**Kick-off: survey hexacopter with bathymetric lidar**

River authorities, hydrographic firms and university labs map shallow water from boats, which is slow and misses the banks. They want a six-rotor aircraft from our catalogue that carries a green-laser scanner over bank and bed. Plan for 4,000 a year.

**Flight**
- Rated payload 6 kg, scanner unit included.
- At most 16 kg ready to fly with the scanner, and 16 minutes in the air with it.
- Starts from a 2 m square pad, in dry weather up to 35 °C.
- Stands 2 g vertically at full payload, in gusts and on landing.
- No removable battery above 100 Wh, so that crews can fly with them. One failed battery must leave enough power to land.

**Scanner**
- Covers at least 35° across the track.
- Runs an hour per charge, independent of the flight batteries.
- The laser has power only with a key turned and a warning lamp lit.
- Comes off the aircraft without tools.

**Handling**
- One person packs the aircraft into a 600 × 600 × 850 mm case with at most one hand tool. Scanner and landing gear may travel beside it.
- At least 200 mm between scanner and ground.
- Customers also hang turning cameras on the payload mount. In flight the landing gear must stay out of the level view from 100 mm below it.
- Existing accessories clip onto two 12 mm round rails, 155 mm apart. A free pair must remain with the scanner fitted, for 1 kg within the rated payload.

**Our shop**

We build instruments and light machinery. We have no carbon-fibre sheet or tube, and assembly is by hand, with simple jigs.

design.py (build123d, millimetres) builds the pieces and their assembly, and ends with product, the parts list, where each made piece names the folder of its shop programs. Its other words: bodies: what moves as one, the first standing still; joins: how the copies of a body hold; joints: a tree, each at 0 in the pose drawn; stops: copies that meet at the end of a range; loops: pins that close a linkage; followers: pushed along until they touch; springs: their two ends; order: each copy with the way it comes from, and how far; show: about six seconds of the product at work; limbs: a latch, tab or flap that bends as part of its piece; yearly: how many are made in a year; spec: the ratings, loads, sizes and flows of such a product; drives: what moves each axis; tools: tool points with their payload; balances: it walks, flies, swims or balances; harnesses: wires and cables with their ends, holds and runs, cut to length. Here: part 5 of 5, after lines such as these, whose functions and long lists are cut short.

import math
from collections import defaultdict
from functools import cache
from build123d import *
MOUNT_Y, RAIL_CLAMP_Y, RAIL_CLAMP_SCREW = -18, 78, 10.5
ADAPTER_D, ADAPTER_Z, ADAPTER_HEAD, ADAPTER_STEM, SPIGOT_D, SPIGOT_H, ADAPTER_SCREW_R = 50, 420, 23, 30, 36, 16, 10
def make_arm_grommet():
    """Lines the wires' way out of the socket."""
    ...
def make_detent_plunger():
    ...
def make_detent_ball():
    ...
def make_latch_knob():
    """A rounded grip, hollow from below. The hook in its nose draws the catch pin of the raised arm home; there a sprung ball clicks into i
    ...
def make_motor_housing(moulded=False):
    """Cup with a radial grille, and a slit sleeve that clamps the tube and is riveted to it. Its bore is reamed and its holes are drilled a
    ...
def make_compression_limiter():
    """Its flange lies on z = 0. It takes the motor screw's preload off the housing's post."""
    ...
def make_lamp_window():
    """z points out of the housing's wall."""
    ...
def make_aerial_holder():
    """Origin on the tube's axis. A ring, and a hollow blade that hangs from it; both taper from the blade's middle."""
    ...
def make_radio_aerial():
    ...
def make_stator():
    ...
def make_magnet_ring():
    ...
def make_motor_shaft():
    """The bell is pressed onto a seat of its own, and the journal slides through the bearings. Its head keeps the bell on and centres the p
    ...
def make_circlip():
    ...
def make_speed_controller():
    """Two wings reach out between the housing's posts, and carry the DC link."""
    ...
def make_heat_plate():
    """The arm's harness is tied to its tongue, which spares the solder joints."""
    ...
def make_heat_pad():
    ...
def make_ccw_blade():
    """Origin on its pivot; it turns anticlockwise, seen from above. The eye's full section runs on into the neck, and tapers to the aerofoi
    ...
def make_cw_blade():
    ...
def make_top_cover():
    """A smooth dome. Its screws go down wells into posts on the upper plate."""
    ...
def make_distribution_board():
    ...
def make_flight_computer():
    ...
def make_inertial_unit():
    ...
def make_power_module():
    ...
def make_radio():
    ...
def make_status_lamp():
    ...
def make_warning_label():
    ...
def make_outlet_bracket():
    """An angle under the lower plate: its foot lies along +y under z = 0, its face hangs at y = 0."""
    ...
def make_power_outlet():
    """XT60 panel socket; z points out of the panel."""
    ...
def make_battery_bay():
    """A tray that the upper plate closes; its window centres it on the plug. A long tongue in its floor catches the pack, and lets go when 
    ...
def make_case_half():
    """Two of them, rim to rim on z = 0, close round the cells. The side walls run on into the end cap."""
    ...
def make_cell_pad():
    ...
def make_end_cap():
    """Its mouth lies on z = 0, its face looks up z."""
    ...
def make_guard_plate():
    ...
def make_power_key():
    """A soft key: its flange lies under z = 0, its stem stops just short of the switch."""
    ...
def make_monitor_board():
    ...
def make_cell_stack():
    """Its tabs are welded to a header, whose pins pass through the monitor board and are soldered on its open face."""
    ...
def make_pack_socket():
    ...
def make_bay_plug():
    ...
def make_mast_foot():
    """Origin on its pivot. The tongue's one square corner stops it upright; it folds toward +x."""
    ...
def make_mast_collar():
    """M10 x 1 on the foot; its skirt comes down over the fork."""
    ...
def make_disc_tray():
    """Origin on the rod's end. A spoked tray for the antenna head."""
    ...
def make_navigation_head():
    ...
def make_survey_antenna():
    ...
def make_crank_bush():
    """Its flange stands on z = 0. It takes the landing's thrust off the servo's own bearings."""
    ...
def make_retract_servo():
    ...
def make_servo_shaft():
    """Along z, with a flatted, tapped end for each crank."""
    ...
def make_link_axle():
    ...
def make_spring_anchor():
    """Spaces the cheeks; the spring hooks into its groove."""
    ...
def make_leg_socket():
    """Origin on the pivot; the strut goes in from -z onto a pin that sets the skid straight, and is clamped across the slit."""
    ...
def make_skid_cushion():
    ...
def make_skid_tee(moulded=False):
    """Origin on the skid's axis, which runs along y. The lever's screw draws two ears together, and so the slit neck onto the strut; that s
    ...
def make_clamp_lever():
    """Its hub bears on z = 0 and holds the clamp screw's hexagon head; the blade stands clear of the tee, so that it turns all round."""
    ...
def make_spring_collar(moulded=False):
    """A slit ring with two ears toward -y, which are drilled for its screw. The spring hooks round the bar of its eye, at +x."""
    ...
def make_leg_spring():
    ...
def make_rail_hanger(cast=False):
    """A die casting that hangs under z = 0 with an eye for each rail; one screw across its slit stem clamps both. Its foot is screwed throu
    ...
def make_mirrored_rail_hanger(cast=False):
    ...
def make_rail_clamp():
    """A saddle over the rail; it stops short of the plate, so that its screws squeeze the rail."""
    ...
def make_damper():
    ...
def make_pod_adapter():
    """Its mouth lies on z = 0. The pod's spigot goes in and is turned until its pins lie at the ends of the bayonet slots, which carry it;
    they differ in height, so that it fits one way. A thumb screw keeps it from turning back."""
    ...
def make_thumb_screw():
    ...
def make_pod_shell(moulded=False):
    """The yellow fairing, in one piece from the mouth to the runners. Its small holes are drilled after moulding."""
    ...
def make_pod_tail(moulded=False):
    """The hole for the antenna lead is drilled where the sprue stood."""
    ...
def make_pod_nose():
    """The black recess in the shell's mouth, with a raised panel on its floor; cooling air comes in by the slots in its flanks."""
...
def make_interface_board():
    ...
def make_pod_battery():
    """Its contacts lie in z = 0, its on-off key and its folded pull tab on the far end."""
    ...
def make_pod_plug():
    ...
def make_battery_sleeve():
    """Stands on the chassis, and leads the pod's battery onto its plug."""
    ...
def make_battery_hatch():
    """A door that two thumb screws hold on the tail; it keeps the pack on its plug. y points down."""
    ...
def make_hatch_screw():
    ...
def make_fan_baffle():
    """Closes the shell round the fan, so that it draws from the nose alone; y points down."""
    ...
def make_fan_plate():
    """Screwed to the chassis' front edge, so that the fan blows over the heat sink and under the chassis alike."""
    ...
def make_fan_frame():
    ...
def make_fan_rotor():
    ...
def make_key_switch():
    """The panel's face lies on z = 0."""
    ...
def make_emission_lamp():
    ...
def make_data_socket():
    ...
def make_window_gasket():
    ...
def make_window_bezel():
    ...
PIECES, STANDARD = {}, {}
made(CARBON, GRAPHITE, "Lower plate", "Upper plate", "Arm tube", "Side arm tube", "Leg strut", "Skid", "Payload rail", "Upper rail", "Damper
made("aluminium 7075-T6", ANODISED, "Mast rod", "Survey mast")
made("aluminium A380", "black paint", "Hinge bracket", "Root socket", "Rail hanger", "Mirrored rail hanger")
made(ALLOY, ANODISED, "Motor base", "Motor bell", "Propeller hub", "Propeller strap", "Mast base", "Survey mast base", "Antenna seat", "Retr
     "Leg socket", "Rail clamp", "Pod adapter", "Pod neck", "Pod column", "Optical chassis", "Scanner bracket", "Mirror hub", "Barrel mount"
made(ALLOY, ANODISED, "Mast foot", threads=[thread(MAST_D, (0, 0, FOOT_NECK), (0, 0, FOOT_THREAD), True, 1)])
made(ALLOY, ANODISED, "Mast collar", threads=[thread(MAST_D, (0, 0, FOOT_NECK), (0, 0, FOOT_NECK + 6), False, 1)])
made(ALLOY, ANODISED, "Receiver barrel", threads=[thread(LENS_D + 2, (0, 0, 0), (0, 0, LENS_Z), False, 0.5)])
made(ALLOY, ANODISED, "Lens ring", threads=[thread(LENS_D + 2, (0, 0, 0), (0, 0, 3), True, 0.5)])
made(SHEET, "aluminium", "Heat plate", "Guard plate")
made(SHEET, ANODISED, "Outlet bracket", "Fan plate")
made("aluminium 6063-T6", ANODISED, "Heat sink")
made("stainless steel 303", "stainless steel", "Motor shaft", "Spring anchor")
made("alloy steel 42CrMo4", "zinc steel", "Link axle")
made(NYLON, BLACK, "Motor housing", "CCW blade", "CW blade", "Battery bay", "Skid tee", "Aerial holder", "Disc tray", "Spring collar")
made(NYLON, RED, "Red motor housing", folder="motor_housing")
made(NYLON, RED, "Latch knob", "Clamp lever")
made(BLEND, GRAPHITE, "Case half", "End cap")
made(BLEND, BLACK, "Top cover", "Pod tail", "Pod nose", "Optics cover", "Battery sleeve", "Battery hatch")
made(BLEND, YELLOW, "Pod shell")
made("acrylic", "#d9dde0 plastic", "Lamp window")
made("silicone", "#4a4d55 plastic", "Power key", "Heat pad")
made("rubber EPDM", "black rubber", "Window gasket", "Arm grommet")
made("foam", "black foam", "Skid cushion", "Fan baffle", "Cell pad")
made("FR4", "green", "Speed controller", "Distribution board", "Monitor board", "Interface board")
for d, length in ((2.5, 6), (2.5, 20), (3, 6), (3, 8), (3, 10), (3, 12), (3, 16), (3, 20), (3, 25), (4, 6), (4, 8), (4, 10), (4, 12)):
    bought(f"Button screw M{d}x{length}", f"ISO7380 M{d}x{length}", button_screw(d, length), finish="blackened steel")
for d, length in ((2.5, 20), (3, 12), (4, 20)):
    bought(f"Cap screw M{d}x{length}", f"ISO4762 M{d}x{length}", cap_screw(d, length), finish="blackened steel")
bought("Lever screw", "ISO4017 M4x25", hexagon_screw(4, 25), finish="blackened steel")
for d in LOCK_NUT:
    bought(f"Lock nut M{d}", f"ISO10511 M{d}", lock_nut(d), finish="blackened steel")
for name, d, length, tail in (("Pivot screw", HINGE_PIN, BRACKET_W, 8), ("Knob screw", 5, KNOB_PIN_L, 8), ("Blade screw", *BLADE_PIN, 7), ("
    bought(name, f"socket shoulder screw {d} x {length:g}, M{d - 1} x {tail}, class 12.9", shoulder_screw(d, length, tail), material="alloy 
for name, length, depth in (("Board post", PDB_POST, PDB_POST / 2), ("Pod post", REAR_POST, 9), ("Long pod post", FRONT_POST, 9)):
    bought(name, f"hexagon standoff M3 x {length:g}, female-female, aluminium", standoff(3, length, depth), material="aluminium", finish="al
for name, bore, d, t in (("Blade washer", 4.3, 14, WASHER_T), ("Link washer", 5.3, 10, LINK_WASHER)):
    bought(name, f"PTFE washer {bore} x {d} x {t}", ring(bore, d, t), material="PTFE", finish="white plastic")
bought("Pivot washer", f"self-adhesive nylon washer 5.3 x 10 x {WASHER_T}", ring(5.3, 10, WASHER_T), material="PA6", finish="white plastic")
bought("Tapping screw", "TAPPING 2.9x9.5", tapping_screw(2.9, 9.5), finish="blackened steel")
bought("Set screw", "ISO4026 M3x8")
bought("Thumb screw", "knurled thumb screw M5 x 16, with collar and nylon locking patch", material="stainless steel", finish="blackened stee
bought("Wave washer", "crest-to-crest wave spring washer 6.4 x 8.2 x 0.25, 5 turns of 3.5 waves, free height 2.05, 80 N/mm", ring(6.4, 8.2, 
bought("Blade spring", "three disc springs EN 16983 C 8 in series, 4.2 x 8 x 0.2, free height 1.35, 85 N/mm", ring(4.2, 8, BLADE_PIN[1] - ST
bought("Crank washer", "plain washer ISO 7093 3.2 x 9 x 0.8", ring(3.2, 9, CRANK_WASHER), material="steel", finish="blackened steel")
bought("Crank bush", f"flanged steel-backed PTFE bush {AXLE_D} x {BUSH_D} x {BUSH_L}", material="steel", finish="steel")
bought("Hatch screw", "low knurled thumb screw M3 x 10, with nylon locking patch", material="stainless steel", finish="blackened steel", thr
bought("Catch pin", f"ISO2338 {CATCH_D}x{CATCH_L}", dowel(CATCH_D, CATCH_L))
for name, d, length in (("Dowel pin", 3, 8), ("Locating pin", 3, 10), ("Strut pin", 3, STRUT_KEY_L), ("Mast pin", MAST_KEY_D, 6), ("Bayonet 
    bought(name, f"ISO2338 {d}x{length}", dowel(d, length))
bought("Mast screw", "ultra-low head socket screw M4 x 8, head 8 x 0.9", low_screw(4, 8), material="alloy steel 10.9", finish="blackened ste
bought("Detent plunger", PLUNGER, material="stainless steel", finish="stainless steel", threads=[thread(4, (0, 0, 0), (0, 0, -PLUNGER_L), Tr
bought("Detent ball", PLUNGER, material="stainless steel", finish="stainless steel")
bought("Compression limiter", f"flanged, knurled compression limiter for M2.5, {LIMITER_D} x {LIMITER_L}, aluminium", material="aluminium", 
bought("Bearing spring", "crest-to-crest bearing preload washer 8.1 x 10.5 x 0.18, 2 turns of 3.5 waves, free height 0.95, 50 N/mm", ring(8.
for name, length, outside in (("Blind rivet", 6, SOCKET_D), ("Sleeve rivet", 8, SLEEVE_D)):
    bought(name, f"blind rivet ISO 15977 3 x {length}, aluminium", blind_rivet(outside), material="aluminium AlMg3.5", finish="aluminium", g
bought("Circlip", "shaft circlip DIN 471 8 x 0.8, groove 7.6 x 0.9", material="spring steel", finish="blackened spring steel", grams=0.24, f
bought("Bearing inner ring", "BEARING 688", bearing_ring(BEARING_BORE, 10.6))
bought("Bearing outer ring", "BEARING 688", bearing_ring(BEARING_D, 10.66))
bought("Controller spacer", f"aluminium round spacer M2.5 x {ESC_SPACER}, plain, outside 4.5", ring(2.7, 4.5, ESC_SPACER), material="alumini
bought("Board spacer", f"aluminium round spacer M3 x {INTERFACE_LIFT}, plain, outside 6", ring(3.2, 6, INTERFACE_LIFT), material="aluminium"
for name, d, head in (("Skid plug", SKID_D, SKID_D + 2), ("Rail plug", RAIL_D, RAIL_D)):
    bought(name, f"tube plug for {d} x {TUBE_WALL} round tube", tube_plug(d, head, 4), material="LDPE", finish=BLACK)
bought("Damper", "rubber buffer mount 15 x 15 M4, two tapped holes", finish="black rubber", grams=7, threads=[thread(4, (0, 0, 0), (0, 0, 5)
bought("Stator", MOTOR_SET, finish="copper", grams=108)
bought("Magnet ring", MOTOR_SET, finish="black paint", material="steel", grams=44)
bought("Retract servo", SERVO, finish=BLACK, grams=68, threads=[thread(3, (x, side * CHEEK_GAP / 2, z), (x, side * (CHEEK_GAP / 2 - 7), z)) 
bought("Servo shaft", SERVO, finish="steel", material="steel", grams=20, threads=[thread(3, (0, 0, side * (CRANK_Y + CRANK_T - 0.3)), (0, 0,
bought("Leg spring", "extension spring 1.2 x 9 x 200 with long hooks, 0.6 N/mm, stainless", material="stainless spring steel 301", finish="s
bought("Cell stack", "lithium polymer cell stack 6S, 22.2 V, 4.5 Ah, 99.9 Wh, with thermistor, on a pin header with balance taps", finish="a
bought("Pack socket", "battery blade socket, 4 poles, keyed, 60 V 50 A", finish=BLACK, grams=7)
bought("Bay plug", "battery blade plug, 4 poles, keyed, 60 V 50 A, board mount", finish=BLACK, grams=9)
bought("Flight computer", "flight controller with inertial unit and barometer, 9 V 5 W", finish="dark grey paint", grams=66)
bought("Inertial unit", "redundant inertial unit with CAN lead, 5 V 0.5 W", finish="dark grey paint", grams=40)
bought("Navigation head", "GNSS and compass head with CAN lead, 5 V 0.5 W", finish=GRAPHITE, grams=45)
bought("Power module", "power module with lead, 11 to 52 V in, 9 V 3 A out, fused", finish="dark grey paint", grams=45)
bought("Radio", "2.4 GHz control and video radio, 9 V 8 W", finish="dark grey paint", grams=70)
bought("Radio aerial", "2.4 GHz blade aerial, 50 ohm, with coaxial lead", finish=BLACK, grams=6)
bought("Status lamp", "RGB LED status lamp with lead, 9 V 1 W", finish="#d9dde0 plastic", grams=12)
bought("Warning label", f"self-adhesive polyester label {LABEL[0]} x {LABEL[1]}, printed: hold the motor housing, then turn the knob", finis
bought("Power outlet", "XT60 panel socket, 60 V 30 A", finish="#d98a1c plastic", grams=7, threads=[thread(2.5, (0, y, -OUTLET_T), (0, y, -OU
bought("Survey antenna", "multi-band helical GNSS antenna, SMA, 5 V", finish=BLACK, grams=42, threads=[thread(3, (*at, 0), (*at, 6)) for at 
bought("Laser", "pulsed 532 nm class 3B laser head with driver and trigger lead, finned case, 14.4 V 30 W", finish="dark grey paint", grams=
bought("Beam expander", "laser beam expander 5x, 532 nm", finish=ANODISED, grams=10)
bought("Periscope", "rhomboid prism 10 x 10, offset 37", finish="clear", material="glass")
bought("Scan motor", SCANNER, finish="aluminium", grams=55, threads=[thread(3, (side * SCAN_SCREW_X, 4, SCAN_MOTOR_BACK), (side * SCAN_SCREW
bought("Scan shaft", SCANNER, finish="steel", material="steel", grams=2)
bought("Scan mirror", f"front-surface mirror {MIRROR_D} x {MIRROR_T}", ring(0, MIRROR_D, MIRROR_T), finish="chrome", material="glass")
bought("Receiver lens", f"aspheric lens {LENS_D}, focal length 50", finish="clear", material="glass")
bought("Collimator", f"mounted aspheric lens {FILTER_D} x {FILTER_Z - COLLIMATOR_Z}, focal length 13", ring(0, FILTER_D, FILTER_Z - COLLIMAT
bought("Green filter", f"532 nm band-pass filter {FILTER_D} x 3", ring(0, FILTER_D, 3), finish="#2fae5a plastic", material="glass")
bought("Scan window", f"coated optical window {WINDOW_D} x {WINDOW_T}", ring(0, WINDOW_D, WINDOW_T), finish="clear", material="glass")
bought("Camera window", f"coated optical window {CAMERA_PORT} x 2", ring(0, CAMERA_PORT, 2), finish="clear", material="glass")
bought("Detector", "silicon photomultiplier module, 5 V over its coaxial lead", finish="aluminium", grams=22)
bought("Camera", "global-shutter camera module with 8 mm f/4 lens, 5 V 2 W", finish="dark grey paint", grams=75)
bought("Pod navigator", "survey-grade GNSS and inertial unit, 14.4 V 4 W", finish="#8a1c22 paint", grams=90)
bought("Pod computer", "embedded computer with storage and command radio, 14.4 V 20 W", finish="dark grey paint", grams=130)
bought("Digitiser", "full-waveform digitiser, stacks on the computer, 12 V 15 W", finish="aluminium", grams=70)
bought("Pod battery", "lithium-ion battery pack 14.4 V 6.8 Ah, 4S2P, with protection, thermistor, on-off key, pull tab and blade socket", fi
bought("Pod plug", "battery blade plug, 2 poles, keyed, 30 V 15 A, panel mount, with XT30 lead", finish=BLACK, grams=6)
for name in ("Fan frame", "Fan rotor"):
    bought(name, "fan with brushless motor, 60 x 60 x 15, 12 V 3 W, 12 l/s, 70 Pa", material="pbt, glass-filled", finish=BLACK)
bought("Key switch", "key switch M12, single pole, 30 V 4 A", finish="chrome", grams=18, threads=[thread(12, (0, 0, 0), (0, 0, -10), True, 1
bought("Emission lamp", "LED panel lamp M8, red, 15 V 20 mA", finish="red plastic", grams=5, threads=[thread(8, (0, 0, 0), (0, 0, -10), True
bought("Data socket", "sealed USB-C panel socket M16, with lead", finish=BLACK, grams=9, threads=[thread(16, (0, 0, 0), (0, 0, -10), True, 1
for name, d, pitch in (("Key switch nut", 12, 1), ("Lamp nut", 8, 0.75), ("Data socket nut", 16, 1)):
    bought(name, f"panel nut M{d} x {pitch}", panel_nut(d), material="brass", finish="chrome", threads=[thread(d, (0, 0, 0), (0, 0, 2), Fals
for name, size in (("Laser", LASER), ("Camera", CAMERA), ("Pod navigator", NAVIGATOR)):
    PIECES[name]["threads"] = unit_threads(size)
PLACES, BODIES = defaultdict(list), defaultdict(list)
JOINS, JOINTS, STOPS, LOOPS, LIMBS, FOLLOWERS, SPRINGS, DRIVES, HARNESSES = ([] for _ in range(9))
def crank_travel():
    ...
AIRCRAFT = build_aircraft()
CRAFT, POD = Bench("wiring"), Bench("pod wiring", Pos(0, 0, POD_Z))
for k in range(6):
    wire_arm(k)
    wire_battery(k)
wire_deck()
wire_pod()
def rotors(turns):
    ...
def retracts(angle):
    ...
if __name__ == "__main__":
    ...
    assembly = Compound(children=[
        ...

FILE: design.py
        *[at * make_leg_socket() for at in PLACES["Leg socket"]],  # Leg socket
        *[at * make_rail_hanger() for at in PLACES["Rail hanger"]],  # Rail hanger
        *[at * make_mirrored_rail_hanger() for at in PLACES["Mirrored rail hanger"]],  # Mirrored rail hanger
        *[at * make_rail_clamp() for at in PLACES["Rail clamp"]],  # Rail clamp
        *[at * make_pod_adapter() for at in PLACES["Pod adapter"]],  # Pod adapter
        *[at * make_pod_neck() for at in PLACES["Pod neck"]],  # Pod neck
        *[at * make_pod_column() for at in PLACES["Pod column"]],  # Pod column
        *[at * make_optical_chassis() for at in PLACES["Optical chassis"]],  # Optical chassis
        *[at * make_scanner_bracket() for at in PLACES["Scanner bracket"]],  # Scanner bracket
        *[at * make_mirror_hub() for at in PLACES["Mirror hub"]],  # Mirror hub
        *[at * make_barrel_mount() for at in PLACES["Barrel mount"]],  # Barrel mount
        *[at * make_camera_hood() for at in PLACES["Camera hood"]],  # Camera hood
        *[at * make_window_bezel() for at in PLACES["Window bezel"]],  # Window bezel
        *[at * make_mast_foot() for at in PLACES["Mast foot"]],  # Mast foot
        *[at * make_mast_collar() for at in PLACES["Mast collar"]],  # Mast collar
        *[at * make_receiver_barrel() for at in PLACES["Receiver barrel"]],  # Receiver barrel
        *[at * make_lens_ring() for at in PLACES["Lens ring"]],  # Lens ring
        *[at * make_heat_plate() for at in PLACES["Heat plate"]],  # Heat plate
        *[at * make_guard_plate() for at in PLACES["Guard plate"]],  # Guard plate
        *[at * make_outlet_bracket() for at in PLACES["Outlet bracket"]],  # Outlet bracket
        *[at * make_fan_plate() for at in PLACES["Fan plate"]],  # Fan plate
        *[at * make_heat_sink() for at in PLACES["Heat sink"]],  # Heat sink
        *[at * make_motor_shaft() for at in PLACES["Motor shaft"]],  # Motor shaft
        *[at * make_spring_anchor() for at in PLACES["Spring anchor"]],  # Spring anchor
        *[at * make_link_axle() for at in PLACES["Link axle"]],  # Link axle
        *[at * make_motor_housing() for at in PLACES["Motor housing"]],  # Motor housing
        *[at * make_ccw_blade() for at in PLACES["CCW blade"]],  # CCW blade
        *[at * make_cw_blade() for at in PLACES["CW blade"]],  # CW blade
        *[at * make_battery_bay() for at in PLACES["Battery bay"]],  # Battery bay
        *[at * make_skid_tee() for at in PLACES["Skid tee"]],  # Skid tee
        *[at * make_motor_housing() for at in PLACES["Red motor housing"]],  # Red motor housing
        *[at * make_latch_knob() for at in PLACES["Latch knob"]],  # Latch knob
        *[at * make_case_half() for at in PLACES["Case half"]],  # Case half
        *[at * make_end_cap() for at in PLACES["End cap"]],  # End cap
        *[at * make_top_cover() for at in PLACES["Top cover"]],  # Top cover
        *[at * make_pod_tail() for at in PLACES["Pod tail"]],  # Pod tail
        *[at * make_pod_shell() for at in PLACES["Pod shell"]],  # Pod shell
        *[at * make_lamp_window() for at in PLACES["Lamp window"]],  # Lamp window
        *[at * make_power_key() for at in PLACES["Power key"]],  # Power key
        *[at * make_heat_pad() for at in PLACES["Heat pad"]],  # Heat pad
        *[at * make_window_gasket() for at in PLACES["Window gasket"]],  # Window gasket
        *[at * make_arm_grommet() for at in PLACES["Arm grommet"]],  # Arm grommet
        *[at * make_skid_cushion() for at in PLACES["Skid cushion"]],  # Skid cushion
        *[at * make_fan_baffle() for at in PLACES["Fan baffle"]],  # Fan baffle
        *[at * make_cell_pad() for at in PLACES["Cell pad"]],  # Cell pad
        *[at * make_aerial_holder() for at in PLACES["Aerial holder"]],  # Aerial holder
        *[at * make_disc_tray() for at in PLACES["Disc tray"]],  # Disc tray
        *[at * make_spring_collar() for at in PLACES["Spring collar"]],  # Spring collar
        *[at * make_pod_nose() for at in PLACES["Pod nose"]],  # Pod nose
        *[at * make_optics_cover() for at in PLACES["Optics cover"]],  # Optics cover
        *[at * make_battery_sleeve() for at in PLACES["Battery sleeve"]],  # Battery sleeve
        *[at * make_battery_hatch() for at in PLACES["Battery hatch"]],  # Battery hatch
        *[at * make_clamp_lever() for at in PLACES["Clamp lever"]],  # Clamp lever
        *[at * make_speed_controller() for at in PLACES["Speed controller"]],  # Speed controller
        *[at * make_distribution_board() for at in PLACES["Distribution board"]],  # Distribution board
        *[at * make_monitor_board() for at in PLACES["Monitor board"]],  # Monitor board
        *[at * make_interface_board() for at in PLACES["Interface board"]],  # Interface board
        *[at * STANDARD["Button screw M2.5x6"] for at in PLACES["Button screw M2.5x6"]],  # Button screw M2.5x6
        *[at * STANDARD["Button screw M2.5x20"] for at in PLACES["Button screw M2.5x20"]],  # Button screw M2.5x20
        *[at * STANDARD["Button screw M3x6"] for at in PLACES["Button screw M3x6"]],  # Button screw M3x6
        *[at * STANDARD["Button screw M3x8"] for at in PLACES["Button screw M3x8"]],  # Button screw M3x8
        *[at * STANDARD["Button screw M3x10"] for at in PLACES["Button screw M3x10"]],  # Button screw M3x10
        *[at * STANDARD["Button screw M3x12"] for at in PLACES["Button screw M3x12"]],  # Button screw M3x12
        *[at * STANDARD["Button screw M3x16"] for at in PLACES["Button screw M3x16"]],  # Button screw M3x16
        *[at * STANDARD["Button screw M3x20"] for at in PLACES["Button screw M3x20"]],  # Button screw M3x20
        *[at * STANDARD["Button screw M3x25"] for at in PLACES["Button screw M3x25"]],  # Button screw M3x25
        *[at * STANDARD["Button screw M4x6"] for at in PLACES["Button screw M4x6"]],  # Button screw M4x6
        *[at * STANDARD["Button screw M4x8"] for at in PLACES["Button screw M4x8"]],  # Button screw M4x8
        *[at * STANDARD["Button screw M4x10"] for at in PLACES["Button screw M4x10"]],  # Button screw M4x10
        *[at * STANDARD["Button screw M4x12"] for at in PLACES["Button screw M4x12"]],  # Button screw M4x12
        *[at * STANDARD["Cap screw M2.5x20"] for at in PLACES["Cap screw M2.5x20"]],  # Cap screw M2.5x20
        *[at * STANDARD["Cap screw M3x12"] for at in PLACES["Cap screw M3x12"]],  # Cap screw M3x12
        *[at * STANDARD["Cap screw M4x20"] for at in PLACES["Cap screw M4x20"]],  # Cap screw M4x20
        *[at * STANDARD["Lock nut M3"] for at in PLACES["Lock nut M3"]],  # Lock nut M3
        *[at * STANDARD["Lock nut M4"] for at in PLACES["Lock nut M4"]],  # Lock nut M4
        *[at * STANDARD["Pivot screw"] for at in PLACES["Pivot screw"]],  # Pivot screw
        *[at * STANDARD["Knob screw"] for at in PLACES["Knob screw"]],  # Knob screw
        *[at * STANDARD["Blade screw"] for at in PLACES["Blade screw"]],  # Blade screw
        *[at * STANDARD["Link screw"] for at in PLACES["Link screw"]],  # Link screw
        *[at * STANDARD["Board post"] for at in PLACES["Board post"]],  # Board post
        *[at * STANDARD["Pod post"] for at in PLACES["Pod post"]],  # Pod post
        *[at * STANDARD["Long pod post"] for at in PLACES["Long pod post"]],  # Long pod post
        *[at * STANDARD["Lever screw"] for at in PLACES["Lever screw"]],  # Lever screw
        *[at * STANDARD["Blade washer"] for at in PLACES["Blade washer"]],  # Blade washer
        *[at * STANDARD["Link washer"] for at in PLACES["Link washer"]],  # Link washer
        *[at * STANDARD["Pivot washer"] for at in PLACES["Pivot washer"]],  # Pivot washer
        *[at * STANDARD["Tapping screw"] for at in PLACES["Tapping screw"]],  # Tapping screw
        *[at * make_set_screw() for at in PLACES["Set screw"]],  # Set screw
        *[at * make_thumb_screw() for at in PLACES["Thumb screw"]],  # Thumb screw
        *[at * STANDARD["Wave washer"] for at in PLACES["Wave washer"]],  # Wave washer
        *[at * STANDARD["Blade spring"] for at in PLACES["Blade spring"]],  # Blade spring
        *[at * STANDARD["Crank washer"] for at in PLACES["Crank washer"]],  # Crank washer
        *[at * make_crank_bush() for at in PLACES["Crank bush"]],  # Crank bush
        *[at * make_hatch_screw() for at in PLACES["Hatch screw"]],  # Hatch screw
        *[at * STANDARD["Catch pin"] for at in PLACES["Catch pin"]],  # Catch pin
        *[at * STANDARD["Dowel pin"] for at in PLACES["Dowel pin"]],  # Dowel pin
        *[at * STANDARD["Locating pin"] for at in PLACES["Locating pin"]],  # Locating pin
        *[at * STANDARD["Strut pin"] for at in PLACES["Strut pin"]],  # Strut pin
        *[at * STANDARD["Mast pin"] for at in PLACES["Mast pin"]],  # Mast pin
        *[at * STANDARD["Bayonet pin"] for at in PLACES["Bayonet pin"]],  # Bayonet pin
        *[at * STANDARD["Mast screw"] for at in PLACES["Mast screw"]],  # Mast screw
        *[at * make_detent_plunger() for at in PLACES["Detent plunger"]],  # Detent plunger
        *[at * make_detent_ball() for at in PLACES["Detent ball"]],  # Detent ball
        *[at * make_compression_limiter() for at in PLACES["Compression limiter"]],  # Compression limiter
        *[at * STANDARD["Bearing spring"] for at in PLACES["Bearing spring"]],  # Bearing spring
        *[at * STANDARD["Blind rivet"] for at in PLACES["Blind rivet"]],  # Blind rivet
        *[at * STANDARD["Sleeve rivet"] for at in PLACES["Sleeve rivet"]],  # Sleeve rivet
        *[at * make_circlip() for at in PLACES["Circlip"]],  # Circlip
        *[at * STANDARD["Bearing inner ring"] for at in PLACES["Bearing inner ring"]],  # Bearing inner ring
        *[at * STANDARD["Bearing outer ring"] for at in PLACES["Bearing outer ring"]],  # Bearing outer ring
        *[at * STANDARD["Controller spacer"] for at in PLACES["Controller spacer"]],  # Controller spacer
        *[at * STANDARD["Board spacer"] for at in PLACES["Board spacer"]],  # Board spacer
        *[at * STANDARD["Skid plug"] for at in PLACES["Skid plug"]],  # Skid plug
        *[at * STANDARD["Rail plug"] for at in PLACES["Rail plug"]],  # Rail plug
        *[at * make_damper() for at in PLACES["Damper"]],  # Damper
        *[at * make_stator() for at in PLACES["Stator"]],  # Stator
        *[at * make_magnet_ring() for at in PLACES["Magnet ring"]],  # Magnet ring
        *[at * make_retract_servo() for at in PLACES["Retract servo"]],  # Retract servo
        *[at * make_servo_shaft() for at in PLACES["Servo shaft"]],  # Servo shaft
        *[at * make_leg_spring() for at in PLACES["Leg spring"]],  # Leg spring
        *[at * make_cell_stack() for at in PLACES["Cell stack"]],  # Cell stack
        *[at * make_pack_socket() for at in PLACES["Pack socket"]],  # Pack socket
        *[at * make_bay_plug() for at in PLACES["Bay plug"]],  # Bay plug
        *[at * make_flight_computer() for at in PLACES["Flight computer"]],  # Flight computer
        *[at * make_inertial_unit() for at in PLACES["Inertial unit"]],  # Inertial unit
        *[at * make_navigation_head() for at in PLACES["Navigation head"]],  # Navigation head
        *[at * make_power_module() for at in PLACES["Power module"]],  # Power module
        *[at * make_radio() for at in PLACES["Radio"]],  # Radio
        *[at * make_radio_aerial() for at in PLACES["Radio aerial"]],  # Radio aerial
        *[at * make_status_lamp() for at in PLACES["Status lamp"]],  # Status lamp
        *[at * make_warning_label() for at in PLACES["Warning label"]],  # Warning label
        *[at * make_power_outlet() for at in PLACES["Power outlet"]],  # Power outlet
        *[at * make_survey_antenna() for at in PLACES["Survey antenna"]],  # Survey antenna
        *[at * make_laser() for at in PLACES["Laser"]],  # Laser
        *[at * make_beam_expander() for at in PLACES["Beam expander"]],  # Beam expander
        *[at * make_periscope() for at in PLACES["Periscope"]],  # Periscope
        *[at * make_scan_motor() for at in PLACES["Scan motor"]],  # Scan motor
        *[at * make_scan_shaft() for at in PLACES["Scan shaft"]],  # Scan shaft
        *[at * STANDARD["Scan mirror"] for at in PLACES["Scan mirror"]],  # Scan mirror
        *[at * make_receiver_lens() for at in PLACES["Receiver lens"]],  # Receiver lens
        *[at * STANDARD["Collimator"] for at in PLACES["Collimator"]],  # Collimator
        *[at * STANDARD["Green filter"] for at in PLACES["Green filter"]],  # Green filter
        *[at * STANDARD["Scan window"] for at in PLACES["Scan window"]],  # Scan window
        *[at * STANDARD["Camera window"] for at in PLACES["Camera window"]],  # Camera window
        *[at * make_detector() for at in PLACES["Detector"]],  # Detector
        *[at * make_camera() for at in PLACES["Camera"]],  # Camera
        *[at * make_pod_navigator() for at in PLACES["Pod navigator"]],  # Pod navigator
        *[at * make_pod_computer() for at in PLACES["Pod computer"]],  # Pod computer
        *[at * make_digitiser() for at in PLACES["Digitiser"]],  # Digitiser
        *[at * make_pod_battery() for at in PLACES["Pod battery"]],  # Pod battery
        *[at * make_pod_plug() for at in PLACES["Pod plug"]],  # Pod plug
        *[at * make_fan_frame() for at in PLACES["Fan frame"]],  # Fan frame
        *[at * make_fan_rotor() for at in PLACES["Fan rotor"]],  # Fan rotor
        *[at * make_key_switch() for at in PLACES["Key switch"]],  # Key switch
        *[at * make_emission_lamp() for at in PLACES["Emission lamp"]],  # Emission lamp
        *[at * make_data_socket() for at in PLACES["Data socket"]],  # Data socket
        *[at * STANDARD["Key switch nut"] for at in PLACES["Key switch nut"]],  # Key switch nut
        *[at * STANDARD["Lamp nut"] for at in PLACES["Lamp nut"]],  # Lamp nut
        *[at * STANDARD["Data socket nut"] for at in PLACES["Data socket nut"]],  # Data socket nut
    ])

product = {
    "name": "Survey hexacopter with bathymetric lidar pod",
    "yearly": 4000,
    "pieces": PIECES,
    "bodies": dict(BODIES),
    "joins": JOINS,
    "joints": JOINTS,
    "stops": STOPS,
    "loops": LOOPS,
    "limbs": LIMBS,
    "followers": FOLLOWERS,
    "springs": SPRINGS,
    "drives": DRIVES,
    "harnesses": HARNESSES,
    "tools": [{"on": "Pod adapter-1", "at": [0, MOUNT_Y, ADAPTER_Z], "payload_kg": 6}],
    "balances": True,  # it flies
    "order": AIRCRAFT.steps,
    "show": [
        {"move": rotors(0.25), "seconds": 0.4},
        {"move": {**rotors(3.75), **retracts(crank_travel()), "scan": 1260, "fan": 1260}, "seconds": 3.9, "steady": True},
        {"move": {**rotors(4.5), "scan": 1530, "fan": 1530}, "seconds": 0.8, "steady": True},
    ],
    "spec": {"grams": 14200, "volts": 44.4, "watts": 1770, "run_hours": 0.27},  # 9.6 kg aircraft, 4.2 kg pod, and an estimated 0.4 kg of mount and antenna
}
